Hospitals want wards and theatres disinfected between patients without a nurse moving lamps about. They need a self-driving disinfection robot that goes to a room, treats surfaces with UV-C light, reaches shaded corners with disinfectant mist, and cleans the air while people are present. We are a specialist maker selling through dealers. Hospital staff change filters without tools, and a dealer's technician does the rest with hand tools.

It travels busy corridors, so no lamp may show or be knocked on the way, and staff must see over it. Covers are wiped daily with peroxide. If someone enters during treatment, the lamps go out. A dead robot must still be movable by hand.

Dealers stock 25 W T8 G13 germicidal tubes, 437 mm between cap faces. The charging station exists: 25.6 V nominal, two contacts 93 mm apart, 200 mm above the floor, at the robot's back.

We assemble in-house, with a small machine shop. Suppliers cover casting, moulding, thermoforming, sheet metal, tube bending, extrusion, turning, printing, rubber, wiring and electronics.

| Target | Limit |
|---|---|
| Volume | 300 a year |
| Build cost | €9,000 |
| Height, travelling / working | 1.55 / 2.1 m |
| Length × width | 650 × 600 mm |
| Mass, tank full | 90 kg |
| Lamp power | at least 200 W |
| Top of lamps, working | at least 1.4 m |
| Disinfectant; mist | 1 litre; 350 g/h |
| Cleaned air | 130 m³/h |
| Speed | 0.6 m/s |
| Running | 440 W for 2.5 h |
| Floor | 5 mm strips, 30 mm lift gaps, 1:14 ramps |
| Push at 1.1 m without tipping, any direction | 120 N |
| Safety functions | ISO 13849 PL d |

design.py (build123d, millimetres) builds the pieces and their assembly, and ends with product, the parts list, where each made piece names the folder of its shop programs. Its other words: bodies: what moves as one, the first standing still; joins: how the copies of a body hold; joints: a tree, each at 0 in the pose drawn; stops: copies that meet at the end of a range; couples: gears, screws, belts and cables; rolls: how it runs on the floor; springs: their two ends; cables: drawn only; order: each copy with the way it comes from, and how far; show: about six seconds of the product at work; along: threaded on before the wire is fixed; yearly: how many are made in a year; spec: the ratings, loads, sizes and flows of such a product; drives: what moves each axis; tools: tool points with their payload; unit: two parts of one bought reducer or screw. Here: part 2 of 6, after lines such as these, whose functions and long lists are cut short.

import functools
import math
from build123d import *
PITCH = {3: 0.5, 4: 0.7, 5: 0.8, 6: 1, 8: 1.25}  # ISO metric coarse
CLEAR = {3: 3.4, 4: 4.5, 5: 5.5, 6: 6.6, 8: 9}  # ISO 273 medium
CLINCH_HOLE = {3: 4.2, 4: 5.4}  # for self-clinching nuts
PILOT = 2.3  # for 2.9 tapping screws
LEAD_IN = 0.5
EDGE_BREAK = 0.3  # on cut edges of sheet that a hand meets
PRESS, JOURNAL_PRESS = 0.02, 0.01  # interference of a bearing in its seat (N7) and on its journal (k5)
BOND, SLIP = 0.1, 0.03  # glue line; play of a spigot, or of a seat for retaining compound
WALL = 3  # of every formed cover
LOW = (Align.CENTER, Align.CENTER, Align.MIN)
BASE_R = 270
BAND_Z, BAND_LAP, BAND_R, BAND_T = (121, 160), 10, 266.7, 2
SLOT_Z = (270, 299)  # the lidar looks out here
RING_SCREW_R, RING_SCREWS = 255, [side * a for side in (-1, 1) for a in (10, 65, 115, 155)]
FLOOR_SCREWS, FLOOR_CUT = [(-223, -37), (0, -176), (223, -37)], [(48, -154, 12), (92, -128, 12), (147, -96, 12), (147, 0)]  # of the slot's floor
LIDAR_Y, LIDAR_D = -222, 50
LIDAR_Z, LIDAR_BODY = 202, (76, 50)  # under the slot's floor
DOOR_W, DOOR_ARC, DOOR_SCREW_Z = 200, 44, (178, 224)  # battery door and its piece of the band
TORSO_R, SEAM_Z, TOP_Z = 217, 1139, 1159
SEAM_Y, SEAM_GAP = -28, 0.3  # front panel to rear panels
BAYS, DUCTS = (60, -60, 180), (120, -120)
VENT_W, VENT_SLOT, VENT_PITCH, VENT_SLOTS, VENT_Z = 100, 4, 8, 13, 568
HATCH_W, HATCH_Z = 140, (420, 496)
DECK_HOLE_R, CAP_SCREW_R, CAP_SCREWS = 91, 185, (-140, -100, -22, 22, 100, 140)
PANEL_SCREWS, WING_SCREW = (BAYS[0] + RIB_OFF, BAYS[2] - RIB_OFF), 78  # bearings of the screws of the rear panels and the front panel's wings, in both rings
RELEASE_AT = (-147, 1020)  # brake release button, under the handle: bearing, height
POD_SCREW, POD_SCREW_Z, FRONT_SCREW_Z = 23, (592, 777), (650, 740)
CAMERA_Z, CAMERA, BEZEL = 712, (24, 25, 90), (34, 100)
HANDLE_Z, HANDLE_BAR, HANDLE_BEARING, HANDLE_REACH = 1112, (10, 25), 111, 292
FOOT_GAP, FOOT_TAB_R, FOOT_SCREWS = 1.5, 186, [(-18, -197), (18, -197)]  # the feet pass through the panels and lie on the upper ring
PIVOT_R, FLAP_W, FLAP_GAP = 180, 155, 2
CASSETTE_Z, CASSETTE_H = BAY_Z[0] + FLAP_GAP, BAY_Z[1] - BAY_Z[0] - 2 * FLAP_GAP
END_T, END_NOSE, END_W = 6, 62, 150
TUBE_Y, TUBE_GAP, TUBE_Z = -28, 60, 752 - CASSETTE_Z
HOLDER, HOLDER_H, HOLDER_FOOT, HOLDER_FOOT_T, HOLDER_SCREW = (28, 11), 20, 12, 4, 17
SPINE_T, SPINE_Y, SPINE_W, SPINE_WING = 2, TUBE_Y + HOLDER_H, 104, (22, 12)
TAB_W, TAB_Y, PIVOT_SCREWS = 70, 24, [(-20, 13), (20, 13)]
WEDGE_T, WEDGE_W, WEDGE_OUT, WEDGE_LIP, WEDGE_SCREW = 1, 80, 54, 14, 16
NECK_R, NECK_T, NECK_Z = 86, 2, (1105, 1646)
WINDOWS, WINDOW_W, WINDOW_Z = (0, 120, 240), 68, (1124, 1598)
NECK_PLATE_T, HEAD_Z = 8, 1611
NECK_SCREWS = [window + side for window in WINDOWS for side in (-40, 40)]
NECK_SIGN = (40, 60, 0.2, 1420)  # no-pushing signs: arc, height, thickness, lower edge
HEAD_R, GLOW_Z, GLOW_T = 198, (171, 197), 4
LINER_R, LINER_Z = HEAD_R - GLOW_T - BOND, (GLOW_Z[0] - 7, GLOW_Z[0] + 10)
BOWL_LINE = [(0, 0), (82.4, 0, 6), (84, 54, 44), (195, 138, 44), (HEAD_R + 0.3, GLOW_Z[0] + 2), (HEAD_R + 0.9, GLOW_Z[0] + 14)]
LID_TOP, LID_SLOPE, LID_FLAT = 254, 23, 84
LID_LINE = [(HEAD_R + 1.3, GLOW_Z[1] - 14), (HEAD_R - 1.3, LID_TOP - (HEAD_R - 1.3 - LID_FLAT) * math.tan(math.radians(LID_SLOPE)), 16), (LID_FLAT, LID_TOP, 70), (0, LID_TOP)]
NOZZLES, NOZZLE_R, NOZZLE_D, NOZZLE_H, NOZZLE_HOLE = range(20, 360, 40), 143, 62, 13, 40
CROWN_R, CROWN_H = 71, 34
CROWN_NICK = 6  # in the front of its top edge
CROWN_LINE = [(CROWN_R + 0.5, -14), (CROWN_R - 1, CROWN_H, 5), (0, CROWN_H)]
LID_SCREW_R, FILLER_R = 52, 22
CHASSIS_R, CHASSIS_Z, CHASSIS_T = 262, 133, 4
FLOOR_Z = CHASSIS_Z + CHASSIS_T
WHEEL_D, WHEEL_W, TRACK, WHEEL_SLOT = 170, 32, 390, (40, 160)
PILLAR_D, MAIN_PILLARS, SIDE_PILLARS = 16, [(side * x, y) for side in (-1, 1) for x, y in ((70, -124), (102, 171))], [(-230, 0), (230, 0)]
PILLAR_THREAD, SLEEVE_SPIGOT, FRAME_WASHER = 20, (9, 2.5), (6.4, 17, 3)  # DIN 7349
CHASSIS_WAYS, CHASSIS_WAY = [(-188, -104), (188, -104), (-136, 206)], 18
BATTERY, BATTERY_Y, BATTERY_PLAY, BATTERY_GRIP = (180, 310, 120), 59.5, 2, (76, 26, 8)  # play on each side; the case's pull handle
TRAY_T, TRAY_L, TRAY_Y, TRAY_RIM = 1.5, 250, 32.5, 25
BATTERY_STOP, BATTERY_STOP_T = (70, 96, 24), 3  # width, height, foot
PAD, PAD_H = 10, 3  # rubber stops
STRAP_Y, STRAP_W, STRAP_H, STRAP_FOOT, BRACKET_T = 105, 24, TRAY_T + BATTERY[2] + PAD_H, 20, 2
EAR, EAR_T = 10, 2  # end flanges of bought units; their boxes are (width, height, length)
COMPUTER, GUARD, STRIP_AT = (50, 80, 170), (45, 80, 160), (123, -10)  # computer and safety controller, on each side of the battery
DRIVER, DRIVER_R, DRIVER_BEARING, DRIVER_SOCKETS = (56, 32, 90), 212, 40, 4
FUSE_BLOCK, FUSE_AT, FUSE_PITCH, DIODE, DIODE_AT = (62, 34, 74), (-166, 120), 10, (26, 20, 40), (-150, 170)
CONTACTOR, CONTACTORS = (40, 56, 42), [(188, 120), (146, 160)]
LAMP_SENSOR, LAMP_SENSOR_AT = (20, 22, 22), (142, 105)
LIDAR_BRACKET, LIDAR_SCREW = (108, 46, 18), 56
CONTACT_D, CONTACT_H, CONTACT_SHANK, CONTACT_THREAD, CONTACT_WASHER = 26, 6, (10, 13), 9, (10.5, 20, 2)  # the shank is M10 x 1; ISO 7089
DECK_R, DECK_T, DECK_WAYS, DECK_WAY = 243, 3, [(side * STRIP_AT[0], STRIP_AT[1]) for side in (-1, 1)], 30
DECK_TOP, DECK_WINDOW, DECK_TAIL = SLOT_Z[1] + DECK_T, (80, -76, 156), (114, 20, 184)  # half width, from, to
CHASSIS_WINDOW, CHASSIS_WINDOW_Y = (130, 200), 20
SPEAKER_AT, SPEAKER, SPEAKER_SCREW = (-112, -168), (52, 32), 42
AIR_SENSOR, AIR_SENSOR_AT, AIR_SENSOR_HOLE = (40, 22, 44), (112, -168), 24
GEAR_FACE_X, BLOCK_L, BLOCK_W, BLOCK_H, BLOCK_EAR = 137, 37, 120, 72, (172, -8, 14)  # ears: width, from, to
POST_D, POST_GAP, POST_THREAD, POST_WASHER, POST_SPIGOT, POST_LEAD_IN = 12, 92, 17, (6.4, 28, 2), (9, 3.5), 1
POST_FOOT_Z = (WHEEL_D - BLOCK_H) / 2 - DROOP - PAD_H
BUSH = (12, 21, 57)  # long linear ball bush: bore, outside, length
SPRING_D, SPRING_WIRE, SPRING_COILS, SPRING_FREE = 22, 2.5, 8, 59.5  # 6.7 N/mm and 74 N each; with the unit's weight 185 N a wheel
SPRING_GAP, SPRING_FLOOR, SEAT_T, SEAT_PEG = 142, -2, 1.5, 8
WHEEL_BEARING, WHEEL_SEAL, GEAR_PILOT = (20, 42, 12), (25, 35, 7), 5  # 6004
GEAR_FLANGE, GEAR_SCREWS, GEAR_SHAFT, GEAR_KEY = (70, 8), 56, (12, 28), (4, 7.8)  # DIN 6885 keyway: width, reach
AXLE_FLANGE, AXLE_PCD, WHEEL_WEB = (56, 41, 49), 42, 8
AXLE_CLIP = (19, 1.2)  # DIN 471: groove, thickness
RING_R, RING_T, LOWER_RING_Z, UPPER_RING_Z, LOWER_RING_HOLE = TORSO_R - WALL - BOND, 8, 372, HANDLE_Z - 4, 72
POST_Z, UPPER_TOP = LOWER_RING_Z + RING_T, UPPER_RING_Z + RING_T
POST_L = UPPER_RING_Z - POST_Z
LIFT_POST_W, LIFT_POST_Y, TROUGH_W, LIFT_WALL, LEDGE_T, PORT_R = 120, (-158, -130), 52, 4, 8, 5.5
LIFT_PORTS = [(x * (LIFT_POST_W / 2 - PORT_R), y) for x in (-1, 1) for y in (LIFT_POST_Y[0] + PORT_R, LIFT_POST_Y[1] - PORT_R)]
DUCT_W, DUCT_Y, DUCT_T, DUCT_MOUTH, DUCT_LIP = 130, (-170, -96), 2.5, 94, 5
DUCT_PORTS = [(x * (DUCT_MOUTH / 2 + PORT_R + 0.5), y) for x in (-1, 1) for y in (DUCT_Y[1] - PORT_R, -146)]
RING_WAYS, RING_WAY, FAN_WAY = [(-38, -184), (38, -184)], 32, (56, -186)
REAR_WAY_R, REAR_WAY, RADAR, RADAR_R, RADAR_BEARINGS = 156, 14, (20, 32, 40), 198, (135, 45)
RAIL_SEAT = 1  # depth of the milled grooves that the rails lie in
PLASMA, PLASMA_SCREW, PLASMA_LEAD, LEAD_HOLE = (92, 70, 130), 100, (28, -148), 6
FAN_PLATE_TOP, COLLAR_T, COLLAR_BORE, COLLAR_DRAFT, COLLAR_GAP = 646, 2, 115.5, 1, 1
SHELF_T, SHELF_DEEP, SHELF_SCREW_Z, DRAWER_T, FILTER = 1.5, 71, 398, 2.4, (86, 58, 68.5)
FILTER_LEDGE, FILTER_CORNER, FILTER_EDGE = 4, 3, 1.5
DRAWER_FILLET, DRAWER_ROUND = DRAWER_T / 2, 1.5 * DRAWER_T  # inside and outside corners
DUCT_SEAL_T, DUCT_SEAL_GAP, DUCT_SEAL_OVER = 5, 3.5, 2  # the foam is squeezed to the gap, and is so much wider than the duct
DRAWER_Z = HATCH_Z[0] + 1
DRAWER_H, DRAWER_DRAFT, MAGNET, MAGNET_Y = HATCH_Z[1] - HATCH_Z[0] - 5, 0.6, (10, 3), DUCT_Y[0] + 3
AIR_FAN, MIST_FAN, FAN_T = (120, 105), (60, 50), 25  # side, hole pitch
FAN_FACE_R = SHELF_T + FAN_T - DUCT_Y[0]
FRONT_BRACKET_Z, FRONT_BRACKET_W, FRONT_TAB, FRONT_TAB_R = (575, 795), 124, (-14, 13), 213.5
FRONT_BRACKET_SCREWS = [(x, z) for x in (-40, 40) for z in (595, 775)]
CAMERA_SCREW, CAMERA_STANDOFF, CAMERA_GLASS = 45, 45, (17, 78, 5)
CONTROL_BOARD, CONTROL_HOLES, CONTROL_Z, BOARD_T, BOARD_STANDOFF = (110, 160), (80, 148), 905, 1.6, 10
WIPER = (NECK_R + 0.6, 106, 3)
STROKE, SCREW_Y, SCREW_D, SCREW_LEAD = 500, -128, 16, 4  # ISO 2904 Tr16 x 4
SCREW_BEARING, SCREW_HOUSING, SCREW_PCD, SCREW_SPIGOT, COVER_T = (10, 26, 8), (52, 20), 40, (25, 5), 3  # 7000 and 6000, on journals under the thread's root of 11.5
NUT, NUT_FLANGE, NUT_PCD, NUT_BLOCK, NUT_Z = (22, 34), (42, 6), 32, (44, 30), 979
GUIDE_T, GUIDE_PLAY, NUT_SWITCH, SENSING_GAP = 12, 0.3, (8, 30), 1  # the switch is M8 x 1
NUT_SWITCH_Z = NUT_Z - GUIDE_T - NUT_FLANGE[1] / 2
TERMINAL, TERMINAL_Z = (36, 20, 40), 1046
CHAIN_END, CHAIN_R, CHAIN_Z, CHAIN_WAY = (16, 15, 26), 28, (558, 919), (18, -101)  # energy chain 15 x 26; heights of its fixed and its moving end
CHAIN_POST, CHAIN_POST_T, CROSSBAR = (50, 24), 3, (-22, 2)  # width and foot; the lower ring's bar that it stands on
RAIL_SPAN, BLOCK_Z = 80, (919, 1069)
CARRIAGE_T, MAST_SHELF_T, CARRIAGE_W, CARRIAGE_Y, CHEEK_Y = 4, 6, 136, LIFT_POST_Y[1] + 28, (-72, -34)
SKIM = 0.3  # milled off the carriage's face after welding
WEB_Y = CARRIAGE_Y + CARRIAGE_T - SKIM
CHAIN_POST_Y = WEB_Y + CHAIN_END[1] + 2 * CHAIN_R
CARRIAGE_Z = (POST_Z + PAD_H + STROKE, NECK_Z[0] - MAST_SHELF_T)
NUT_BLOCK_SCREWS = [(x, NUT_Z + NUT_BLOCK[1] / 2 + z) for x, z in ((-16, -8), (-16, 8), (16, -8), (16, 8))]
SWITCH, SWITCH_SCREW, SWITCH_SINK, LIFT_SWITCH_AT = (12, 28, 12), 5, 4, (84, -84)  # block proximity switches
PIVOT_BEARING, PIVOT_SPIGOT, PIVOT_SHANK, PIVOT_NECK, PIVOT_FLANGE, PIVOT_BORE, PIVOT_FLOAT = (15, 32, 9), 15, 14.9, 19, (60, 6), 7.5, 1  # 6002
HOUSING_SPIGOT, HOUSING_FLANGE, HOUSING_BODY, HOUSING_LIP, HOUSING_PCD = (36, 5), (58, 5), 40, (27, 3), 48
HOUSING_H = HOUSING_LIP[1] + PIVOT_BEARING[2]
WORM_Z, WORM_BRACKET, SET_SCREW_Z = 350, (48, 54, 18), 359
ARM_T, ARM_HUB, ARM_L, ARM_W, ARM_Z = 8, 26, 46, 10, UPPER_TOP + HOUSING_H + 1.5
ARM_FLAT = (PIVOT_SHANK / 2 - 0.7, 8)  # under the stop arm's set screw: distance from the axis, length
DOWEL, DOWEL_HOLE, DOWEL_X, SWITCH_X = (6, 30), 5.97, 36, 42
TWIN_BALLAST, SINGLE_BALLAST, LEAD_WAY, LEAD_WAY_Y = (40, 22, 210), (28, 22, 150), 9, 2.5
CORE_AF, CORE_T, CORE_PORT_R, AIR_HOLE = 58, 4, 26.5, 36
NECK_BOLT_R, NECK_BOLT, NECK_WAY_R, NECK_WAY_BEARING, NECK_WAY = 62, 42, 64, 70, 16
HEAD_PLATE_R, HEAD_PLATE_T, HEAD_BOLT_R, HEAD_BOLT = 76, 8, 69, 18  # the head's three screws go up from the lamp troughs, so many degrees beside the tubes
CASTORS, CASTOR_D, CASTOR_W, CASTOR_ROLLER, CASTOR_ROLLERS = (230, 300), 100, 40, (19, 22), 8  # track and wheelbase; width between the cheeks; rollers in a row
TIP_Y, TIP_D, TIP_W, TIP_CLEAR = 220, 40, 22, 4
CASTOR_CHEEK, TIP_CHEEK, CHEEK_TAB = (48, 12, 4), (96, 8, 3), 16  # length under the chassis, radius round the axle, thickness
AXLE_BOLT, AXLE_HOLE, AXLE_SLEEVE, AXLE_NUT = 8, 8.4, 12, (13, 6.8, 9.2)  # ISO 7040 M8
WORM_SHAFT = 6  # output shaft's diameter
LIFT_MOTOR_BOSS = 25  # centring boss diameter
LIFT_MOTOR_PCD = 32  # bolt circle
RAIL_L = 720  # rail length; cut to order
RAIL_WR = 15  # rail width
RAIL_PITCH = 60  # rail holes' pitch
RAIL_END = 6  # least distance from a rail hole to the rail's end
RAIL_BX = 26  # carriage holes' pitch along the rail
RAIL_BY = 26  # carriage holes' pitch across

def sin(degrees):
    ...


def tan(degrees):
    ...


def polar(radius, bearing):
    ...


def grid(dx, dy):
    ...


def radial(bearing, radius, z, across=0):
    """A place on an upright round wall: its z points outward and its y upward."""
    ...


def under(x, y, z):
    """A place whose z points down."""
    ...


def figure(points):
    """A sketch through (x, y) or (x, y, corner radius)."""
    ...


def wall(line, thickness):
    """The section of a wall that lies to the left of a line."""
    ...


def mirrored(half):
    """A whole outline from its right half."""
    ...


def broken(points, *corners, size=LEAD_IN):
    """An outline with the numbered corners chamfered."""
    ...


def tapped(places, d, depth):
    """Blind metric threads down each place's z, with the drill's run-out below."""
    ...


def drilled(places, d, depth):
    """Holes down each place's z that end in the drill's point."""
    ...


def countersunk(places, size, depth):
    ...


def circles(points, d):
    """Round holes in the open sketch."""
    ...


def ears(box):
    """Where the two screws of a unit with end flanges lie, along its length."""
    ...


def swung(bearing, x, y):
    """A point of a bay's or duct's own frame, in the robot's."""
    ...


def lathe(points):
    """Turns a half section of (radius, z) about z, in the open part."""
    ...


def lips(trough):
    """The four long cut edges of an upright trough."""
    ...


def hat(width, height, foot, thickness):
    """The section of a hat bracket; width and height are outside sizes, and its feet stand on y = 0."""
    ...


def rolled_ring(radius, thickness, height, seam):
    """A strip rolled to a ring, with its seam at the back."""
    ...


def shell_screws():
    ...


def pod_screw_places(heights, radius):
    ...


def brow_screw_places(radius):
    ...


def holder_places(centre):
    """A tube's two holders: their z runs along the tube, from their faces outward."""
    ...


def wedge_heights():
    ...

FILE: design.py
def wedge_places():
    """The wedges' origins, on the reflector at the end plates; z points to the tubes."""
    return [Pos(0, SPINE_Y, CASSETTE_H - END_T - LEAD_IN) * Rot(0, 180, 0), Pos(0, SPINE_Y, END_T + LEAD_IN)]


def wedge_screws(height):
    return [radial(0, WEDGE_T, height - WEDGE_LIP / 2 + 1, k * WEDGE_SCREW / 2) for k in (-1, 1)]


def make_reflector(buffed=True):
    """The cassette's spine: a polished trough with a tab at each end."""
    low, high, r = END_T, CASSETTE_H - END_T, SPINE_T
    trough = mirrored([(SPINE_W / 2, SPINE_Y, r), (SPINE_W / 2 + SPINE_WING[0], SPINE_Y - SPINE_WING[1])])
    with BuildPart() as spine:
        extrude(Plane.XY.offset(low + 2 * r + 1) * wall(trough[2:] + trough[:2], SPINE_T), amount=high - low - 4 * r - 2)
        if buffed:
            chamfer(lips(spine), EDGE_BREAK)
        extrude(Plane.YZ * wall([(TAB_Y, high), (SPINE_Y, high, 2 * r), (SPINE_Y, low, 2 * r), (TAB_Y, low)], SPINE_T), amount=TAB_W / 2, both=True)
        with BuildSketch():
            with Locations(*PIVOT_SCREWS):
                Circle(CLINCH_HOLE[4] / 2)
            with Locations((0, LEAD_WAY_Y)):
                Circle(LEAD_WAY / 2)  # lamp lead
        extrude(amount=CASSETTE_H, mode=Mode.SUBTRACT)
        holders = [Pos(x * TUBE_GAP / 2, SPINE_Y) * p for x in (-1, 1) for p in holder_places(TUBE_Z)]
        drilled([p * radial(0, 0, HOLDER_SCREW) for p in holders], PILOT, SPINE_T + 1)
        drilled([p * radial(0, 0, HOLDER[1] / 2) for p in holders], 5, SPINE_T + 1)  # lamp wires
        drilled([p * Pos(0, WEDGE_T) * s for p, h in zip(wedge_places(), wedge_heights()) for s in wedge_screws(h)], PILOT, SPINE_T + 1)
        drilled([radial(0, -SPINE_Y, TUBE_Z + z) for z in ears(TWIN_BALLAST)], CLEAR[3], SPINE_T + 1)
    return spine.part


def wedge(height):
    """A sloped mirror with two cheeks, which throws the light from a tube's end outward."""
    t, half = WEDGE_T, WEDGE_W / 2
    knee, toe = Vector(0, -t, height - WEDGE_LIP), Vector(0, -WEDGE_OUT - SPINE_Y, 2)
    down = (toe - knee).normalized()
    slope, length = Plane(knee, x_dir=(1, 0, 0), z_dir=down), (toe - knee).length
    with BuildPart() as mirror_:
        extrude(Plane.YZ * wall([(-t, height), (knee.Y, knee.Z, t), (toe.Y, toe.Z)], t), amount=half - 3 * t, both=True)
        depth = (length - 14) * abs(down.Y / down.Z) * 0.6
        channel = wall([(half, -depth), (half, 0, 2 * t), (-half, 0, 2 * t), (-half, -depth)], t)
        with BuildPart(mode=Mode.PRIVATE) as cheeks:
            extrude(slope.offset(14) * channel, amount=length - 14)
            extrude(Plane.YZ * figure([(-1.5, 0), (-1.5, height), (-90, height), (-90, 0)]), amount=WEDGE_W, both=True, mode=Mode.INTERSECT)
        add(cheeks.part)
        drilled(wedge_screws(height), CLEAR[3], t + 1)
    return mirror_.part


def make_upper_wedge():
    return wedge(wedge_heights()[0])


def make_lower_wedge():
    return wedge(wedge_heights()[1])


# ---------------------------------------------------------------- neck and head covers

def neck_screw_places(radius):
    """The cover stands on the mast shelf, round the lower plate, and is screwed to the upper one."""
    return [radial(a, radius, HEAD_Z - NECK_PLATE_T / 2) for a in NECK_SCREWS]


def make_neck_cover():
    arc = 2 * math.degrees(math.asin(WINDOW_W / 2 / NECK_R))
    low, high = (z - NECK_Z[0] for z in WINDOW_Z)
    with BuildPart() as cover:
        add(rolled_ring(NECK_R, NECK_T, NECK_Z[1] - NECK_Z[0], 0))  # the weld closes the seam, and is dressed flush
        for a in WINDOWS:
            revolve(Plane(radial(a - 90 - arc / 2, 0, 0)) * figure([(20, low), (2 * NECK_R, low), (2 * NECK_R, high), (20, high)]), Axis.Z, arc, mode=Mode.SUBTRACT)
        skin = cover.faces().sort_by(SortBy.AREA)[-1]
        chamfer([edge for opening in skin.inner_wires() for edge in opening.edges()] + skin.edges().group_by(Axis.Z)[-1], EDGE_BREAK)
        drilled([Pos(0, 0, -NECK_Z[0]) * p for p in neck_screw_places(NECK_R)], CLEAR[3], NECK_T + 1)
    return cover.part


def make_neck_sign():
    """Comes into sight as the mast rises, and passes the wiper without touching it."""
    arc, high, t, _ = NECK_SIGN
    with BuildPart() as sign:
        revolve(Plane(radial(-90 - arc / 2, 0, 0)) * figure([(NECK_R, 0), (NECK_R + t, 0), (NECK_R + t, high), (NECK_R, high)]), Axis.Z, arc)
    return sign.part


def make_bowl():
    with BuildPart() as bowl:
        revolve(Plane.XZ * wall(BOWL_LINE, WALL), Axis.Z)
        split(bisect_by=Plane.XY.offset(GLOW_Z[0]), keep=Keep.BOTTOM)
        with BuildSketch():
            Circle(AIR_HOLE / 2 + 5)
            with Locations(*neck_ways()[1:2]):
                Circle(NECK_WAY / 2)
        extrude(amount=WALL, mode=Mode.SUBTRACT)
        drilled([under(*p, 0) for p in head_bolts()], CLEAR[5], WALL + 1)
        countersunk([under(*p, 0) for p in head_bolts(-1)], 3, WALL + 1)
    return bowl.part


def make_light_band():
    return rolled_ring(HEAD_R, GLOW_T, GLOW_Z[1] - GLOW_Z[0] - 2 * BOND, SEAM_GAP)


def make_band_liner():
    """Laps the joint, and centres the lid in the bowl."""
    return rolled_ring(LINER_R, BAND_T, LINER_Z[1] - LINER_Z[0], SEAM_GAP)


def nozzle_places():
    return [Rot(0, 0, a) * Pos(0, -NOZZLE_R, LID_TOP - (NOZZLE_R - LID_FLAT) * tan(LID_SLOPE)) * Rot(LID_SLOPE, 0, 0) for a in NOZZLES]


def lid_screws():
    return [polar(LID_SCREW_R, a) for a in WINDOWS]


def make_lid():
    with BuildPart() as lid:
        revolve(Plane.XZ * wall(LID_LINE, WALL), Axis.Z)
        split(bisect_by=Plane.XY.offset(GLOW_Z[1]))
        Cylinder(FILLER_R + 2, 2 * LID_TOP, align=LOW, mode=Mode.SUBTRACT)
        drilled(nozzle_places(), NOZZLE_HOLE, 2 * WALL)
        drilled([Pos(*p, LID_TOP) for p in lid_screws()], CLEAR[4], WALL + 1)
    return lid.part


def crown_nick():
    return radial(0, CROWN_LINE[1][0], CROWN_H) * Rot(-45, 0, 0)


def make_crown():
    with BuildPart() as crown:
        revolve(Plane.XZ * wall(CROWN_LINE, WALL), Axis.Z)
        split(bisect_by=Plane.XY)
        drilled([Pos(0, 0, CROWN_H)], 2, WALL + 1)  # vent
        drilled([crown_nick()], CROWN_NICK, 2 * WALL + 1)
    return crown.part


# ---------------------------------------------------------------- chassis

def on_floor(x, y, turn=0, z=FLOOR_Z):
    """Stands a unit on a plate, with its length along x before the turn."""
    return Pos(x, y, z) * Rot(0, 0, turn) * Rot(0, 90, 0) * Rot(0, 0, -90)


def ear_screws(place, box):
    return [place * radial(0, EAR_T, z) for z in ears(box)]


def chassis_units():
    """The computer, two drivers, fuse block, charge diode, safety controller, two contactors and lamp current sensor, each with its box."""
    drivers = [(on_floor(*polar(DRIVER_R, side * DRIVER_BEARING), 180 + side * DRIVER_BEARING), DRIVER) for side in (-1, 1)]
    return [(on_floor(*STRIP_AT, 90), COMPUTER), *drivers, (on_floor(*FUSE_AT), FUSE_BLOCK), (on_floor(*DIODE_AT), DIODE), (on_floor(-STRIP_AT[0], STRIP_AT[1], 90), GUARD),
            *[(on_floor(*p, 90), CONTACTOR) for p in CONTACTORS], (on_floor(*LAMP_SENSOR_AT), LAMP_SENSOR)]


def strap_screws():
    return [Pos(k * (BATTERY[0] + 2 * (BATTERY_PLAY + TRAY_T + BRACKET_T) + STRAP_FOOT + 6) / 2, 0, BRACKET_T) for k in (-1, 1)]


def lidar_bracket_screws():
    return [Pos(k * (LIDAR_BRACKET[0] + LIDAR_BRACKET[2] + 2) / 2, 0, BRACKET_T) for k in (-1, 1)]


def chassis_screws():
    brackets = [Pos(0, y, FLOOR_Z) * screw for y, pair in ((STRAP_Y, strap_screws()), (LIDAR_Y, lidar_bracket_screws())) for screw in pair]
    return brackets + [screw for place, box in chassis_units() for screw in ear_screws(place, box)]


def battery_stops():
    """The front and the rear one; y points away from the battery."""
    return [Pos(0, BATTERY_Y, FLOOR_Z) * Rot(0, 0, turn) * Pos(0, BATTERY[1] / 2 + gap) for turn, gap in ((180, PAD_H), (0, 0))]


def battery_stop_screws():
    return [Pos(k * (BATTERY_STOP[0] / 2 - 10), BATTERY_STOP[2] - 8, BATTERY_STOP_T) for k in (-1, 1)]


def plan_of(places):
    return [(place.position.X, place.position.Y) for place in places]


def drive_posts(gap=POST_GAP):
    return grid(2 * GEAR_FACE_X + BLOCK_L, gap)


def castor_places():
    return [Pos(*p, CASTOR_D / 2) for p in grid(*CASTORS)]


def tip_places():
    """The front and the rear roller's axle; y points outward."""
    return [Rot(0, 0, turn) * Pos(0, TIP_Y, TIP_CLEAR + TIP_D / 2) for turn in (180, 0)]


def cheek_places(axles, gap, thickness):
    """On both sides of each wheel: x runs along the axle place's y, and y upward."""
    return [axle * Pos(x, 0) * radial(90, 0, 0) for axle in axles for x in (-gap / 2 - thickness, gap / 2)]


def make_chassis():
    with BuildPart() as chassis:
        with BuildSketch():
            Circle(CHASSIS_R)
            with Locations((-TRACK / 2, 0), (TRACK / 2, 0)):
                RectangleRounded(*WHEEL_SLOT, 6, mode=Mode.SUBTRACT)
            with Locations((0, CHASSIS_WINDOW_Y)):
                RectangleRounded(*CHASSIS_WINDOW, 20, mode=Mode.SUBTRACT)
            circles(drive_posts(SPRING_GAP), SEAT_PEG)
            circles(plan_of(stop * screw for stop in battery_stops() for screw in battery_stop_screws()), 5)
            circles(CHASSIS_WAYS, CHASSIS_WAY)
            circles(MAIN_PILLARS + SIDE_PILLARS, CLEAR[6])
            circles(drive_posts(), POST_SPIGOT[0])
            for axles, gap, t, tab in ((castor_places(), CASTOR_W, CASTOR_CHEEK[2], 0), (tip_places(), TIP_W, TIP_CHEEK[2], -CHEEK_TAB)):
                with Locations(*plan_of(place * Pos(tab, 0, t / 2) for place in cheek_places(axles, gap, t))):
                    Rectangle(t + 0.3, CHEEK_TAB + 0.3, mode=Mode.SUBTRACT)
            circles([polar(RING_SCREW_R, a) for a in RING_SCREWS] + shell_screws() + FLOOR_SCREWS + plan_of(chassis_screws()), 4)
        extrude(amount=CHASSIS_T)
    return chassis.part


def cheek(outline, tab, thickness):
    """Its axle hole is the origin; the tab on its top edge sets it in the chassis for welding."""
    with BuildPart() as plate:
        with BuildSketch():
            add(figure(outline))
            with Locations((tab, max(p[1] for p in outline))):
                Rectangle(CHEEK_TAB, 2 * (CHASSIS_T - LEAD_IN))
            circles([(0, 0)], AXLE_HOLE)
        extrude(amount=thickness)
    return plate.part


def make_castor_cheek():
    (long, r, t), top = CASTOR_CHEEK, CHASSIS_Z - CASTOR_D / 2
    return cheek(mirrored([(r, -r, r - 2), (long / 2, top)]), 0, t)


def make_tip_cheek():
    """Its tail runs inward as a rib under the chassis."""
    (long, r, t), top = TIP_CHEEK, CHASSIS_Z - TIP_CLEAR - TIP_D / 2
    return cheek([(-r, -r, r - 2), (r, -r, r - 2), (r, r), (0, top), (-long, top), (-long, top - r, 3), (-long / 3, top - 3 * r, 12)], -CHEEK_TAB, t)


def make_battery_tray():
    """The two round rear pillars lead the battery into it."""
    half = BATTERY[0] / 2 + BATTERY_PLAY + TRAY_T
    with BuildPart() as tray:
        extrude(Plane.XZ * wall([(-half, TRAY_RIM), (-half, 0, 2 * TRAY_T), (half, 0, 2 * TRAY_T), (half, TRAY_RIM)], TRAY_T), amount=TRAY_L / 2, both=True)
        with BuildSketch():
            with Locations((0, CHASSIS_WINDOW_Y - TRAY_Y)):
                RectangleRounded(*CHASSIS_WINDOW, 20)
        extrude(amount=TRAY_T, mode=Mode.SUBTRACT)
    return tray.part


def make_battery_strap():
    """The battery slides out under its two foam pads."""
    width = BATTERY[0] + 2 * (BATTERY_PLAY + TRAY_T + BRACKET_T + 1)
    with BuildPart() as strap:
        extrude(Plane.XZ * hat(width, STRAP_H + BRACKET_T, STRAP_FOOT, BRACKET_T), amount=STRAP_W / 2, both=True)
        drilled(strap_screws(), CLEAR[4], BRACKET_T + 1)
    return strap.part


def make_battery_stop():
    """The front one has two foam pads; the rear one presses the battery against them, and carries the door."""
    (wide, high, foot), t = BATTERY_STOP, BATTERY_STOP_T
    with BuildPart() as stop:
        extrude(Plane.YZ * wall([(0, high), (0, 0, 2 * t), (foot, 0)], t), amount=wide / 2, both=True)
        drilled(battery_stop_screws(), CLEAR[5], t + 1)
        drilled([radial(180, t, z - FLOOR_Z) for z in DOOR_SCREW_Z], 4, t + 1)
    return stop.part


def make_lidar_bracket():
    width, deep, foot = LIDAR_BRACKET
    with BuildPart() as bracket:
        extrude(Plane.XZ * hat(width, LIDAR_Z - FLOOR_Z, foot, BRACKET_T), amount=deep / 2, both=True)
        drilled(lidar_bracket_screws(), CLEAR[4], BRACKET_T + 1)
        drilled([Pos(k * LIDAR_SCREW / 2, 0, LIDAR_Z - FLOOR_Z) for k in (-1, 1)], CLEAR[4], BRACKET_T + 1)
    return bracket.part


def make_pillar():
    length = SLOT_Z[1] - FLOOR_Z
    with BuildPart() as pillar:
        lathe(broken([(0, 0), (PILLAR_D / 2, 0), (PILLAR_D / 2, length), (0, length)], 1, 2))
        tapped([Pos(0, 0, length), under(0, 0, 0)], 6, PILLAR_THREAD)
    return pillar.part


def make_sleeve():
    """Its spigots set the lower ring true to the deck, and so the lead screw to its motor."""
    length, bore, r, spigot, deep = LOWER_RING_Z - DECK_TOP, CLEAR[6] / 2, PILLAR_D / 2, SLEEVE_SPIGOT[0] / 2 - SLIP, SLEEVE_SPIGOT[1]
    with BuildPart() as sleeve:
        lathe(broken([(bore, -deep), (spigot, -deep), (spigot, 0), (r, 0), (r, length), (spigot, length), (spigot, length + deep), (bore, length + deep)], 1, 3, 4, 6))
    return sleeve.part


def make_charging_contact():
    """A nut holds it in the door; the lead's lug is screwed to the shank's end, with no plastic in the joint."""
    shank_r, long = CONTACT_SHANK[0] / 2, CONTACT_SHANK[1]
    with BuildPart() as contact:
        lathe(broken([(0, -long), (shank_r - LEAD_IN, -long), (shank_r, LEAD_IN - long), (shank_r, 0), (CONTACT_D / 2, 0), (CONTACT_D / 2, CONTACT_H), (0, CONTACT_H)], 5, size=1))
        tapped([under(0, 0, -long)], 5, CONTACT_THREAD)
    return contact.part


def lift_motor_screws():
    return [(x, y + SCREW_Y) for x, y in grid(*[LIFT_MOTOR_PCD * sin(45)] * 2)]


def speaker_screws():
    return [(SPEAKER_AT[0] + x, SPEAKER_AT[1] + y) for x, y in grid(SPEAKER_SCREW, SPEAKER_SCREW)]


def air_sensor_place():
    return on_floor(*AIR_SENSOR_AT, 35, DECK_TOP)


def make_deck():
    with BuildPart() as deck:
        with BuildSketch():
            Circle(DECK_R)
            half, start, end = DECK_TAIL  # beside the tail a hand reaches the fuses, and room air rises to the cleaners
            add(figure(mirrored([(BASE_R, -BASE_R), (BASE_R, start), (half, start, 20), (half, end, 10)])), mode=Mode.INTERSECT)
            circles(DECK_WAYS, DECK_WAY)
            half, start, end = DECK_WINDOW
            add(figure(mirrored([(*CHAIN_WAY, 3), (CHAIN_WAY[0], start, 6), (half, start, 20), (half, end, 20)])), mode=Mode.SUBTRACT)
            circles([(0, SCREW_Y)], LIFT_MOTOR_BOSS + SLIP)
            circles([SPEAKER_AT], SPEAKER[0] - 8)
            circles([AIR_SENSOR_AT], AIR_SENSOR_HOLE)
            circles(MAIN_PILLARS, SLEEVE_SPIGOT[0])
            circles(SIDE_PILLARS, CLEAR[6])
            circles(lift_motor_screws(), CLEAR[4])
            circles(speaker_screws() + plan_of(ear_screws(air_sensor_place(), AIR_SENSOR)), 3)
        extrude(amount=DECK_T)
    return deck.part


# ---------------------------------------------------------------- drive unit

def post_places(y, gap=POST_GAP):
    """On the drive block's two post bores or spring pockets, pointing up."""
    return [Pos(k * gap / 2, y, BLOCK_L / 2) * Rot(-90, 0, 0) for k in (-1, 1)]


def make_drive_block():
    half, top, (wide, low, high) = BLOCK_W / 2, BLOCK_H / 2, BLOCK_EAR
    seat, lip = (WHEEL_BEARING[1] - PRESS) / 2, GEAR_PILOT + 2 * WHEEL_BEARING[2]
    with BuildPart() as block:
        extrude(figure(mirrored([(half, -top, 3), (wide / 2, low, 3), (wide / 2, high, 3), (half + 4, top, 3)])), amount=BLOCK_L)
        bore = [(0, 0), (seat + LEAD_IN, 0), (seat, LEAD_IN), (seat, lip), (WHEEL_SEAL[1] / 2, lip), (WHEEL_SEAL[1] / 2, BLOCK_L - LEAD_IN), (WHEEL_SEAL[1] / 2 + LEAD_IN, BLOCK_L), (0, BLOCK_L)]
        revolve(Plane.XZ * figure(bore), Axis.Z, mode=Mode.SUBTRACT)
        tapped([under(*p, 0) for p in grid(GEAR_SCREWS, GEAR_SCREWS)], 5, 11)
        drilled(post_places(top), BUSH[1] + BOND, BLOCK_H + 1)
        with Locations(*post_places(SPRING_FLOOR, SPRING_GAP)):
            Cylinder(SPRING_D / 2 + LEAD_IN, BLOCK_H, align=LOW, mode=Mode.SUBTRACT)
    return block.part


def make_axle():
    journal, collar, flange, bore = (WHEEL_BEARING[0] + JOURNAL_PRESS) / 2, WHEEL_SEAL[0] / 2, AXLE_FLANGE[0] / 2, GEAR_SHAFT[0] / 2 + 0.01
    shoulder, (_, back, face), groove = GEAR_PILOT + 2 * WHEEL_BEARING[2], AXLE_FLANGE, GEAR_PILOT - 1.3  # DIN 471 groove 19 x 1.3
    with BuildPart() as axle:
        lathe(broken([(bore, 1), (journal, 1), (journal, groove), (AXLE_CLIP[0] / 2, groove), (AXLE_CLIP[0] / 2, GEAR_PILOT), (journal, GEAR_PILOT), (journal, shoulder), (collar, shoulder),
                      (collar, back), (flange, back), (flange, face), (collar - 0.03, face), (collar - 0.03, face + 4), (bore, face + 4)], 0, 1, 7, 9, 10, 12))
        Box(GEAR_KEY[1], GEAR_KEY[0], face + 5, align=(Align.MIN, Align.CENTER, Align.MIN), mode=Mode.SUBTRACT)
        drilled([Pos(*p, face) for p in wheel_screws()], 6, face - back + 1)
    return axle.part


def wheel_screws():
    return grid(*[AXLE_PCD * sin(45)] * 2)


def make_spring_post():
    """Its spigot stands in a reamed hole of the chassis; the taper at its foot leads the ball bush on."""
    length, r, spigot, high = CHASSIS_Z - POST_FOOT_Z, POST_D / 2, POST_SPIGOT[0] / 2 - 0.01, POST_SPIGOT[1]
    with BuildPart() as post:
        lathe(broken([(0, 0), (r - POST_LEAD_IN, 0), (r, 2 * POST_LEAD_IN), (r, length), (spigot, length), (spigot, length + high), (0, length + high)], 5, size=0.3))
        tapped([Pos(0, 0, length + high), under(0, 0, 0)], 6, POST_THREAD)
    return post.part


def spring_span():
    return WHEEL_D / 2 + SPRING_FLOOR, CHASSIS_Z - SEAT_T


def make_wheel_spring():
    return ring(SPRING_D - 2 * SPRING_WIRE, SPRING_D, spring_span()[1] - spring_span()[0])


def make_spring_seat():
    """Pressed into the chassis from below; z points down into the spring."""
    peg, flange, nose = SEAT_PEG / 2 + 0.04, SPRING_D / 2, SPRING_D / 2 - SPRING_WIRE - 0.4
    with BuildPart() as seat:
        lathe(broken([(0, -CHASSIS_T), (peg, -CHASSIS_T), (peg, 0), (flange, 0), (flange, SEAT_T), (nose, SEAT_T), (nose, SEAT_T + 6), (0, SEAT_T + 6)], 1, 6))
    return seat.part


# ---------------------------------------------------------------- torso frame

def in_bays(points):
    """Points round a pivot, for all three bays."""
    return [swung(a, x, y - PIVOT_R) for a in BAYS for x, y in points]


def in_ducts(points):
    return [swung(a, *p) for a in DUCTS for p in points]


def housing_screws():
    return [polar(HOUSING_PCD / 2, a) for a in BAYS]


def screw_housing_screws():
    return grid(*[SCREW_PCD * sin(45)] * 2)


def worm_bracket_screws():
    return [(k * (WORM_BRACKET[0] + WORM_BRACKET[2] + 2) / 2, 0) for k in (-1, 1)]


def stop_dowels():
    return [(k * DOWEL_X, -(ARM_W + DOWEL[0]) / 2) for k in (-1, 1)]


def cassette_switches():
    return [(k * SWITCH_X, SWITCH[1] / 2 - 3) for k in (-1, 1)]


def rear_ways():
    return [polar(REAR_WAY_R, -side * RELEASE_AT[0]) for side in (-1, 1)]


def radar_places():
    """They hang under the upper ring and look out through the panels; neighbouring fields overlap by 30 degrees."""
    return [Rot(0, 0, side * a) * Pos(0, -RADAR_R, UPPER_RING_Z) * Rot(180, 0, 0) * on_floor(0, 0, z=0) for a in RADAR_BEARINGS for side in (-1, 1)]


def chain_post_screws():
    return [(k * CHAIN_POST[0] / 3, CHAIN_POST_Y + CHAIN_POST[1] - 8) for k in (-1, 1)]


def ring_plan(hole):
    """What the two frame rings share."""
    with BuildSketch() as plan:
        Circle(RING_R)
        Circle(hole, mode=Mode.SUBTRACT)
        circles(in_bays([(0, 0)]), HOUSING_SPIGOT[0] + 0.2)
        circles(in_bays(housing_screws()), 4)
        circles([(0, SCREW_Y)], SCREW_SPIGOT[0])
        circles([(x, y + SCREW_Y) for x, y in screw_housing_screws()], 4)
        circles(LIFT_PORTS, CLEAR[6])
        circles(in_ducts(DUCT_PORTS), CLEAR[5])
        circles(RING_WAYS, RING_WAY)
        circles([(LIFT_SWITCH_AT[0] + SWITCH_SCREW, LIFT_SWITCH_AT[1])], 3)
    return plan.sketch


def make_lower_ring():
    with BuildPart() as frame:
        with BuildSketch():
            add(ring_plan(LOWER_RING_HOLE))
            add(figure(mirrored([(LOWER_RING_HOLE + 1, y) for y in CROSSBAR])))
            add(figure(mirrored([(*CHAIN_WAY, 3), (CHAIN_WAY[0], -LOWER_RING_HOLE / 2)])), mode=Mode.SUBTRACT)
            circles(MAIN_PILLARS, SLEEVE_SPIGOT[0])
            circles(in_bays(worm_bracket_screws()) + chain_post_screws(), 4)
            for a in DUCTS:
                with Locations(Location(polar(-sum(DUCT_Y) / 2, a), a)):
                    RectangleRounded(DUCT_MOUTH - 4, 56, 8, mode=Mode.SUBTRACT)
            circles(in_ducts([FAN_WAY]), 16)
            circles(rear_ways(), REAR_WAY)
        extrude(amount=RING_T)
        tapped([radial(side * a, RING_R, RING_T / 2) for side in (-1, 1) for a in (WING_SCREW, *PANEL_SCREWS)], 3, 9)
    return frame.part

def make_upper_ring():
    down = Pos(0, 0, -UPPER_RING_Z)
    with BuildPart() as frame:
        with BuildSketch():
            add(ring_plan(DECK_HOLE_R))
            with Locations((0, -RING_R)):
                RectangleRounded(36, 76, 6, mode=Mode.SUBTRACT)  # room for the stop button
            circles([polar(CAP_SCREW_R, a) for a in CAP_SCREWS], 4)
            circles(in_bays([(x, y + SWITCH_SCREW) for x, y in cassette_switches()]), 3)
            circles(in_bays(stop_dowels()), DOWEL_HOLE)
            circles([swung(side * HANDLE_BEARING, *p) for side in (-1, 1) for p in FOOT_SCREWS], 5)
            circles(plan_of(screw for place in radar_places() for screw in ear_screws(place, RADAR)), 3)
            for a in DUCTS:
                with Locations(Location(polar(-sum(DUCT_Y) / 2, a), a)):
                    RectangleRounded(DUCT_MOUTH - 4, 50, 8, mode=Mode.SUBTRACT)
        extrude(amount=RING_T)
        tapped([down * p for p in brow_screw_places(RING_R)] + [radial(side * a, RING_R, RING_T / 2) for side in (-1, 1) for a in (WING_SCREW, *PANEL_SCREWS)], 3, 9)
    return frame.part


def rail_screw_heights():
    count = int((RAIL_L - 2 * RAIL_END) // RAIL_PITCH) + 1
    return [POST_L / 2 + (k - (count - 1) / 2) * RAIL_PITCH for k in range(count)]


def board_places(y):
    return [radial(0, -y, CONTROL_Z + z, x) for x, z in grid(*CONTROL_HOLES)]


def camera_places(y):
    return [radial(0, -y, CAMERA_Z + k * CAMERA_SCREW / 2) for k in (-1, 1)]


def lift_post_section():
    (front, ledge), half, trough = LIFT_POST_Y, LIFT_POST_W / 2, TROUGH_W / 2
    with BuildSketch() as section:
        add(figure(mirrored([(half, front, 1), (half, ledge + RAIL_SEAT, 1), (trough, ledge + RAIL_SEAT, 1), (trough, front + LIFT_WALL, 2)])))
        room = half - trough - 2 * LIFT_WALL, ledge - LEDGE_T - front - LIFT_WALL
        with Locations(*[(k * (half + trough) / 2, front + LIFT_WALL + room[1] / 2) for k in (-1, 1)]):
            RectangleRounded(*room, 2, mode=Mode.SUBTRACT)
        with Locations(*LIFT_PORTS):
            Circle(PORT_R - 0.2)
        circles(LIFT_PORTS, 6 - PITCH[6])
    return section.sketch


def make_lift_post():
    (front, ledge), down = LIFT_POST_Y, Pos(0, 0, -POST_Z)
    with BuildPart() as post:
        extrude(lift_post_section(), amount=POST_L)
        with Locations(*[(k * RAIL_SPAN / 2, ledge) for k in (-1, 1)]):
            Box(RAIL_WR + BOND, RAIL_SEAT, POST_L, align=(Align.CENTER, Align.MIN, Align.MIN), mode=Mode.SUBTRACT)
        tapped([end for p in LIFT_PORTS for end in (Pos(*p, POST_L), under(*p, 0))], 6, 15)
        drilled([radial(180, ledge, z, k * RAIL_SPAN / 2) for k in (-1, 1) for z in rail_screw_heights()], 4, LEDGE_T + 1)
        drilled([down * radial(0, -front, z, x) for x, z in FRONT_BRACKET_SCREWS], 4, LIFT_WALL + 1)
        drilled([down * p for p in board_places(front)], 3, LIFT_WALL + 1)
        drilled([down * p for p in camera_places(front)], 7, LIFT_WALL + 1)
    return post.part


def air_fan_screws(y):
    return [radial(0, -y, VENT_Z + z, x) for x, z in grid(AIR_FAN[1], AIR_FAN[1])]


def shelf_screws(y):
    return [radial(0, -y, SHELF_SCREW_Z, k * AIR_FAN[1] / 2) for k in (-1, 1)]


def plasma_screws():
    return [radial(180, DUCT_Y[1], VENT_Z + k * PLASMA_SCREW / 2) for k in (-1, 1)]


def duct_section():
    (front, back), half, mouth = DUCT_Y, DUCT_W / 2, DUCT_MOUTH / 2
    with BuildSketch() as section:
        side, lip = mouth + DUCT_T, front + DUCT_LIP
        add(figure(mirrored([(side, back, 1), (side, lip, 0.5), (half, lip, 1), (half, front, 1), (mouth, front, 1), (mouth, back - DUCT_T, 0.5)])))
        with Locations(*DUCT_PORTS):
            Circle(PORT_R - 0.5)
        circles(DUCT_PORTS, 5 - PITCH[5])
    return section.sketch


def make_duct_post():
    down = Pos(0, 0, -POST_Z)
    with BuildPart() as post:
        extrude(duct_section(), amount=POST_L)
        tapped([end for p in DUCT_PORTS for end in (Pos(*p, POST_L), under(*p, 0))], 5, 14)
        drilled([down * p for p in air_fan_screws(DUCT_Y[0]) + shelf_screws(DUCT_Y[0])], 4, DUCT_LIP + 1)
        drilled([down * p for p in plasma_screws()], CLEAR[4], DUCT_T + 1)
    return post.part


def make_filter_shelf():
    """Its rear leg stands on the lower ring, and bears the seal's push."""
    t, front, back, top = SHELF_T, DUCT_Y[0] - SHELF_T, DUCT_Y[0] + SHELF_DEEP, DRAWER_Z
    with BuildPart() as shelf:
        extrude(Plane.YZ * wall([(back, POST_Z), (back, top, 2 * t), (front, top, 2 * t), (front, POST_Z + LEAD_IN)], t), amount=DUCT_MOUTH / 2 - 1, both=True)
        with Locations((0, front, POST_Z + LEAD_IN)):
            Box(DUCT_W - 6, t, top - POST_Z - 4 * t, align=(Align.CENTER, Align.MIN, Align.MIN))
        with BuildSketch(Plane.XY.offset(top)):
            add(filter_window())
        extrude(amount=-t, mode=Mode.SUBTRACT)
        drilled(shelf_screws(front), CLEAR[4], t + 1)
    return shelf.part


def make_fan_plate():
    """Front, roof and floor of the suction chamber, whose only inlet is the window over the filter."""
    t, front, back, low, top = SHELF_T, DUCT_Y[0] - SHELF_T, DUCT_Y[1] - DUCT_T - LEAD_IN, DRAWER_Z + DRAWER_H + DUCT_SEAL_GAP, FAN_PLATE_TOP
    line = [(back, top), (front, top, 2 * t), (front, low, 2 * t), (back, low)]
    with BuildPart() as plate:
        extrude(Plane.YZ * wall(line, t), amount=DUCT_MOUTH / 2 - LEAD_IN, both=True)
        with Locations((0, front, low + 3 * t)):
            Box(DUCT_W - 2, t, top - low - 6 * t, align=(Align.CENTER, Align.MIN, Align.MIN))
        drilled([radial(0, -front, VENT_Z)], AIR_FAN[0] - 6, t + 0.1)
        drilled(air_fan_screws(front), CLEAR[4], t + 1)
        drilled([Pos(*PLASMA_LEAD, top)], LEAD_HOLE, t + 1)
        extrude(Plane.XY.offset(low) * filter_window(), amount=t, mode=Mode.SUBTRACT)
    return plate.part


def make_duct_seal():
    """Seals the fan plate's roof or floor to the duct. The lower one also presses on the filter's frame and the drawer's rim, and holds the filter down."""
    half = DUCT_MOUTH / 2 + DUCT_SEAL_OVER
    with BuildPart() as seal:
        with BuildSketch():
            add(figure(mirrored([(half, y, DUCT_SEAL_OVER) for y in (DUCT_Y[0] + SHELF_T, DUCT_Y[1] - DUCT_T + DUCT_SEAL_OVER)])))
            add(filter_window(), mode=Mode.SUBTRACT)
        extrude(amount=DUCT_SEAL_T)
    return seal.part


def collar_reach():
    """The room inside the rear panel, in the fan collar's frame."""
    return Pos(0, 0, -FAN_FACE_R) * Rot(90, 0, 0) * Pos(0, 0, -AIR_FAN[0]) * rod(2 * (TORSO_R - WALL - COLLAR_GAP), 2 * AIR_FAN[0])


def make_fan_collar():
    """Reaches from the fan to the vent, so that the cleaned air goes to the room; z = 0 lies on the fan."""
    (side, pitch), t, bore, high = AIR_FAN, COLLAR_T, COLLAR_BORE / 2, TORSO_R - FAN_FACE_R
    lean = tan(COLLAR_DRAFT)
    with BuildPart() as collar:
        lathe([(bore, 0), (side, 0), (side, t), (bore + t - 2 * t * lean, t, t / 2), (bore + t - 2 * high * lean, high), (bore - high * lean, high)])
        with BuildSketch():
            RectangleRounded(side, side, (side - pitch) * 0.4)
            circles(grid(pitch, pitch), CLEAR[4])
        extrude(amount=high, mode=Mode.INTERSECT)
        add(collar_reach(), mode=Mode.INTERSECT)
    return collar.part


def filter_y():
    return DUCT_Y[1] - DUCT_T - 1 - DRAWER_T - FILTER[1] / 2


def filter_window():
    with BuildSketch() as opening:
        with Locations((0, filter_y())):
            RectangleRounded(FILTER[0] - 2 * FILTER_LEDGE, FILTER[1] - 2 * FILTER_LEDGE, FILTER_CORNER)
    return opening.sketch


def drawer_room(width, back, radius, floor=0, front=-BASE_R, corner=0):
    """A box under the drawer's rim that ends at an arc round the robot's axis, drafted from the rim and rounded below it."""
    with BuildPart() as room:
        extrude(Plane.XY.offset(DRAWER_H) * figure(mirrored([(width / 2, front), (width / 2, back)])), amount=floor - DRAWER_H, taper=DRAWER_DRAFT)
        Cone(radius - DRAWER_H * tan(DRAWER_DRAFT), radius, DRAWER_H, align=LOW, mode=Mode.INTERSECT)
        if corner:
            fillet(room.edges().filter_by_position(Axis.Z, -1, DRAWER_H - 1), corner)
    return room.part


def drawer_hull():
    """The drawer as a solid: a box behind a curved front."""
    inner, width, back = TORSO_R - WALL - LEAD_IN, DUCT_MOUTH - 2, DUCT_Y[1] - DUCT_T - LEAD_IN
    with BuildPart() as hull:
        add(drawer_room(HATCH_W - 3, 0, TORSO_R))
        behind = Cone(inner + DRAWER_H * tan(DRAWER_DRAFT), inner, DRAWER_H, align=LOW, mode=Mode.SUBTRACT)
        add(drawer_room(width, back, TORSO_R - 1))
        fillet([hull.edges().sort_by_distance((side * width / 2, -math.sqrt(inner**2 - width**2 / 4), DRAWER_H / 2))[0] for side in (-1, 1)], DRAWER_FILLET / 2)
        with BuildPart(mode=Mode.SUBTRACT):  # rounds the box along its floor and at its back
            Box(HATCH_W, 2 * TORSO_R, DRAWER_ROUND + LEAD_IN, align=LOW)
            Box(HATCH_W, -2 * DUCT_Y[0], DRAWER_H, align=LOW)
            add(behind, mode=Mode.INTERSECT)
            add(drawer_room(width, back, TORSO_R + 2 * DRAWER_ROUND, corner=DRAWER_ROUND), mode=Mode.SUBTRACT)
    return hull.part


def make_filter_drawer():
    """Its curved front is the hatch; the gap above it takes a finger nail."""
    t, wide, half = DRAWER_T, FILTER[0] + 1.6, FILTER[1] / 2 + 0.8
    with BuildPart() as drawer:
        add(drawer_hull())
        add(drawer_room(wide, filter_y() + half, TORSO_R, t, filter_y() - half, DRAWER_FILLET), mode=Mode.SUBTRACT)
        add(drawer_room(wide, filter_y() - half - t / 2, TORSO_R - t, t, corner=DRAWER_FILLET), mode=Mode.SUBTRACT)
        extrude(filter_window(), amount=t, taper=-DRAWER_DRAFT, mode=Mode.SUBTRACT)
        back = DUCT_Y[1] - DUCT_T - LEAD_IN  # the rear rim is bevelled to run under the seal
        extrude(Plane.YZ * figure([(back - 1.2, DRAWER_H), (back, DRAWER_H), (back, DRAWER_H - 2)]), amount=DUCT_MOUTH, both=True, mode=Mode.SUBTRACT)
        with Locations((0, MAGNET_Y)):
            Cylinder(MAGNET[0] / 2 + 1.2, MAGNET[1] + 1.5, align=LOW)
            Cylinder(MAGNET[0] / 2 + BOND, MAGNET[1], align=LOW, mode=Mode.SUBTRACT)
    return drawer.part


def make_front_bracket():
    t, (low, high), front = BRACKET_T, FRONT_BRACKET_Z, LIFT_POST_Y[0]
    knee, tip = (swung(POD_SCREW, across, -FRONT_TAB_R) for across in FRONT_TAB)
    half = [(FRONT_BRACKET_W / 2 - t, front - t, t), (*knee, 2 * t), tip]
    with BuildPart() as bracket:
        extrude(Plane.XY.offset(low) * wall([(-p[0], *p[1:]) for p in half[::-1]] + half, t), amount=high - low)
        drilled([radial(0, t - front, z, x) for x, z in FRONT_BRACKET_SCREWS], CLEAR[4], t + 1)
        drilled(camera_places(front - t), CLEAR[3], t + 1)
        drilled(pod_screw_places(POD_SCREW_Z + FRONT_SCREW_Z, FRONT_TAB_R), CLINCH_HOLE[3], t + 1)
    return bracket.part


def make_camera_bezel():
    wide, long = BEZEL
    with BuildPart() as bezel:
        with BuildSketch():
            SlotOverall(long + 3, wide + 3, rotation=90)
        extrude(amount=1.2)
        with BuildSketch():
            SlotOverall(long - 0.8, wide - 0.2, rotation=90)
        extrude(amount=-3.6)
        with BuildSketch(Plane.XY.offset(-2.4)) as opening:
            SlotOverall(CAMERA_GLASS[1] + 2, CAMERA_GLASS[0] + 1.5, rotation=90)
        extrude(amount=3.6, taper=-45, mode=Mode.SUBTRACT)
        extrude(opening.sketch, amount=-1.2, mode=Mode.SUBTRACT)
    return bezel.part


def make_wiper():
    return ring(2 * WIPER[0], 2 * WIPER[1], WIPER[2])


# ---------------------------------------------------------------- lift

def make_screw_housing():
    """z = 0 lies on the ring; the bearings slide in from the far end (H7)."""
    (d, high), seat, spigot = SCREW_HOUSING, SCREW_BEARING[1] / 2 + 0.01, (SCREW_SPIGOT[0] - SLIP) / 2
    floor, lip = high - 2 * SCREW_BEARING[2], SCREW_BEARING[1] / 2 - 2.5
    with BuildPart() as housing:
        lathe(broken([(lip, -SCREW_SPIGOT[1]), (spigot, -SCREW_SPIGOT[1]), (spigot, 0), (d / 2, 0), (d / 2, high), (seat, high), (seat, floor), (lip, floor)], 1, 3, 4, 5))
        drilled([Pos(*p, high) for p in screw_housing_screws()], CLEAR[4], high + 1)
    return housing.part


def make_bearing_cover():
    with BuildPart() as cover:
        with BuildSketch():
            Circle(SCREW_HOUSING[0] / 2)
            Circle(SCREW_BEARING[1] / 2 - 2, mode=Mode.SUBTRACT)
            circles(screw_housing_screws(), CLEAR[4])
        extrude(amount=COVER_T)
    return cover.part


def nut_screws():
    return grid(*[NUT_PCD * sin(45)] * 2)


def make_nut_block():
    """It only lies on the nut's guide, so the screw can push the mast up but never pull it down."""
    (wide, high), bore = NUT_BLOCK, NUT[0] / 2 + 1
    with BuildPart() as block:
        extrude(figure(mirrored([(wide / 2, -wide / 2, 3), (wide / 2, CARRIAGE_Y - SCREW_Y, 1)])), amount=high)
        revolve(Plane.XZ * figure([(0, 0), (bore + 1, 0), (bore, 1), (bore, high), (0, high)]), Axis.Z, mode=Mode.SUBTRACT)
        tapped([radial(180, CARRIAGE_Y - SCREW_Y, z - NUT_Z, x) for x, z in NUT_BLOCK_SCREWS], 4, 8)
    return block.part


def make_nut_guide():
    """Slides in the lift post's trough and keeps the nut from turning."""
    half, reach = TROUGH_W / 2 - GUIDE_PLAY, NUT_BLOCK[0] / 2
    with BuildPart() as guide:
        with BuildSketch():
            add(figure(mirrored([(half, -reach - 2, 3), (half, -6, 3), (15, reach - 2, 3)])))
            circles([(0, 0)], NUT[0] + 2 * BOND)
            circles(nut_screws(), 4)
        extrude(amount=GUIDE_T)
    return guide.part


def block_screws():
    return [(side * RAIL_SPAN / 2 + x, z + dz) for side in (-1, 1) for z in BLOCK_Z for x, dz in grid(RAIL_BY, RAIL_BX)]


def terminal_place():
    return Pos(0, WEB_Y, TERMINAL_Z) * Rot(0, 0, 180)


def chain_ends():
    """The fixed end on its post and the moving one on the carriage, face to face."""
    return [Pos(0, y, z) * Rot(0, 0, turn) * Rot(0, 90, 0) for y, z, turn in zip((CHAIN_POST_Y, WEB_Y), CHAIN_Z, (0, 180))]


def make_chain_post():
    (wide, foot), t = CHAIN_POST, CHAIN_POST_T
    with BuildPart() as post:
        extrude(Plane.YZ * wall([(CHAIN_POST_Y, CHAIN_Z[0] + CHAIN_END[0] / 2), (CHAIN_POST_Y, POST_Z, 2 * t), (CHAIN_POST_Y + foot, POST_Z)], t), amount=wide / 2, both=True)
        drilled([Pos(*p, POST_Z + t) for p in chain_post_screws()], CLEAR[4], t + 1)
        drilled(ear_screws(chain_ends()[0], CHAIN_END), 4, EAR_T + t + 1)
    return post.part


def carriage_blank():
    """The channel as it is bent."""
    t, half, (low, high), face = CARRIAGE_T, CARRIAGE_W / 2, CARRIAGE_Z, CARRIAGE_Y - SKIM
    with BuildPart() as blank:
        extrude(Plane.XY.offset(low) * wall([(-half, CHEEK_Y[1]), (-half, face, 2 * t), (half, face, 2 * t), (half, CHEEK_Y[1])], t), amount=high - low)
        extrude(Plane.YZ * figure([(CHEEK_Y[0], low), (CHEEK_Y[1], low), (CHEEK_Y[1], high - 30), (CHEEK_Y[0], low + 30)]), amount=half, both=True, mode=Mode.SUBTRACT)
    return blank.part


def make_carriage():
    t = CARRIAGE_T
    with BuildPart() as carriage:
        add(carriage_blank())
        split(bisect_by=Plane.XZ.offset(-CARRIAGE_Y), keep=Keep.BOTTOM)
        drilled([radial(0, -CARRIAGE_Y, z, x) for x, z in block_screws() + NUT_BLOCK_SCREWS], CLEAR[4], t + 1)
        drilled(ear_screws(terminal_place(), TERMINAL) + ear_screws(chain_ends()[1], CHAIN_END), 4, EAR_T + t + 1)
        drilled([radial(0, -CARRIAGE_Y, NUT_SWITCH_Z)], NUT_SWITCH[0], t + 1)
    return carriage.part


def neck_bolts(hand=1):
    """The neck plate's three threads; it lies upside down at the neck's foot, which is hand -1."""
    return [polar(NECK_BOLT_R, hand * (a + NECK_BOLT)) for a in WINDOWS]


def head_bolts(hand=1):
    """The screws that hold the head on the neck; with hand -1, those that hold the bowl on the head plate."""
    return [polar(HEAD_BOLT_R, a + hand * HEAD_BOLT) for a in WINDOWS]


def neck_ways(hand=1):
    return [polar(NECK_WAY_R, hand * (a + NECK_WAY_BEARING)) for a in WINDOWS]


def core_ports():
    return [polar(CORE_PORT_R, a) for a in range(30, 360, 60)]


def make_mast_shelf():
    with BuildPart() as shelf:
        with BuildSketch():
            Circle(NECK_R)
            add(figure(mirrored([(CARRIAGE_W / 2, CARRIAGE_Y, 8), (CARRIAGE_W / 2, 0)])))
            circles([(0, 0)], AIR_HOLE)
            circles(neck_ways(-1), NECK_WAY)
            circles(neck_bolts(-1), CLEAR[5])
        extrude(amount=MAST_SHELF_T)
    return shelf.part


# ---------------------------------------------------------------- cassette pivots

def make_pivot_housing():
    (spigot, deep), (flange, thick), (lip, floor), seat = HOUSING_SPIGOT, HOUSING_FLANGE, HOUSING_LIP, (PIVOT_BEARING[1] - PRESS) / 2
    with BuildPart() as housing:
        lathe(broken([(lip / 2, -deep), (spigot / 2, -deep), (spigot / 2, 0), (flange / 2, 0), (flange / 2, thick), (HOUSING_BODY / 2, thick), (HOUSING_BODY / 2, HOUSING_H),
                      (seat, HOUSING_H), (seat, floor), (lip / 2, floor)], 1, 3, 4, 6, 7))
        drilled([Pos(*p, thick) for p in housing_screws()], CLEAR[4], thick + 1)
    return housing.part


def pivot(shoulder, end, bore, spare=0):
    """z = 0 lies on the end plate; the shank points to +z."""
    journal, neck, (flange, thick), spigot = (PIVOT_BEARING[0] - SLIP) / 2, PIVOT_NECK / 2, PIVOT_FLANGE, PIVOT_SPIGOT / 2
    seat_end = shoulder + PIVOT_BEARING[2] + 1 + spare
    with BuildPart() as pin:
        lathe(broken([(bore / 2, LEAD_IN - END_T), (spigot, LEAD_IN - END_T), (spigot, 0), (flange / 2, 0), (flange / 2, thick), (neck, thick), (neck, shoulder), (journal, shoulder),
                      (journal, seat_end), (PIVOT_SHANK / 2, seat_end + 1), (PIVOT_SHANK / 2, end), (bore / 2, end)], 1, 3, 4, 10, *[0, 11] * (bore > 0)))
        drilled([Pos(*p, thick) for p in PIVOT_SCREWS], CLEAR[4], thick + 1)
    return pin.part


def make_lower_pivot():
    end = CASSETTE_Z - WORM_Z - 3
    with BuildPart() as pin:
        add(pivot(CASSETTE_Z - POST_Z - HOUSING_H, end, 0))
        drilled([Pos(0, 0, end)], WORM_SHAFT + 0.02, 14)
        drilled([radial(0, PIVOT_BEARING[0] / 2, CASSETTE_Z - SET_SCREW_Z)], 4, 6)
    return pin.part


def make_upper_pivot():
    """Its shoulder stays clear of the bearing, so that the lower one alone sets the cassette's height."""
    top = CASSETTE_Z + CASSETTE_H
    end = ARM_Z + ARM_T + 1 - top
    with BuildPart() as pin:
        add(pivot(UPPER_TOP + HOUSING_LIP[1] - PIVOT_FLOAT - top, end, PIVOT_BORE, PIVOT_FLOAT / 2))
        with Locations((0, ARM_FLAT[0], end)):
            Box(PIVOT_SHANK, PIVOT_SHANK, ARM_FLAT[1], align=(Align.CENTER, Align.MIN, Align.MAX), mode=Mode.SUBTRACT)
    return pin.part
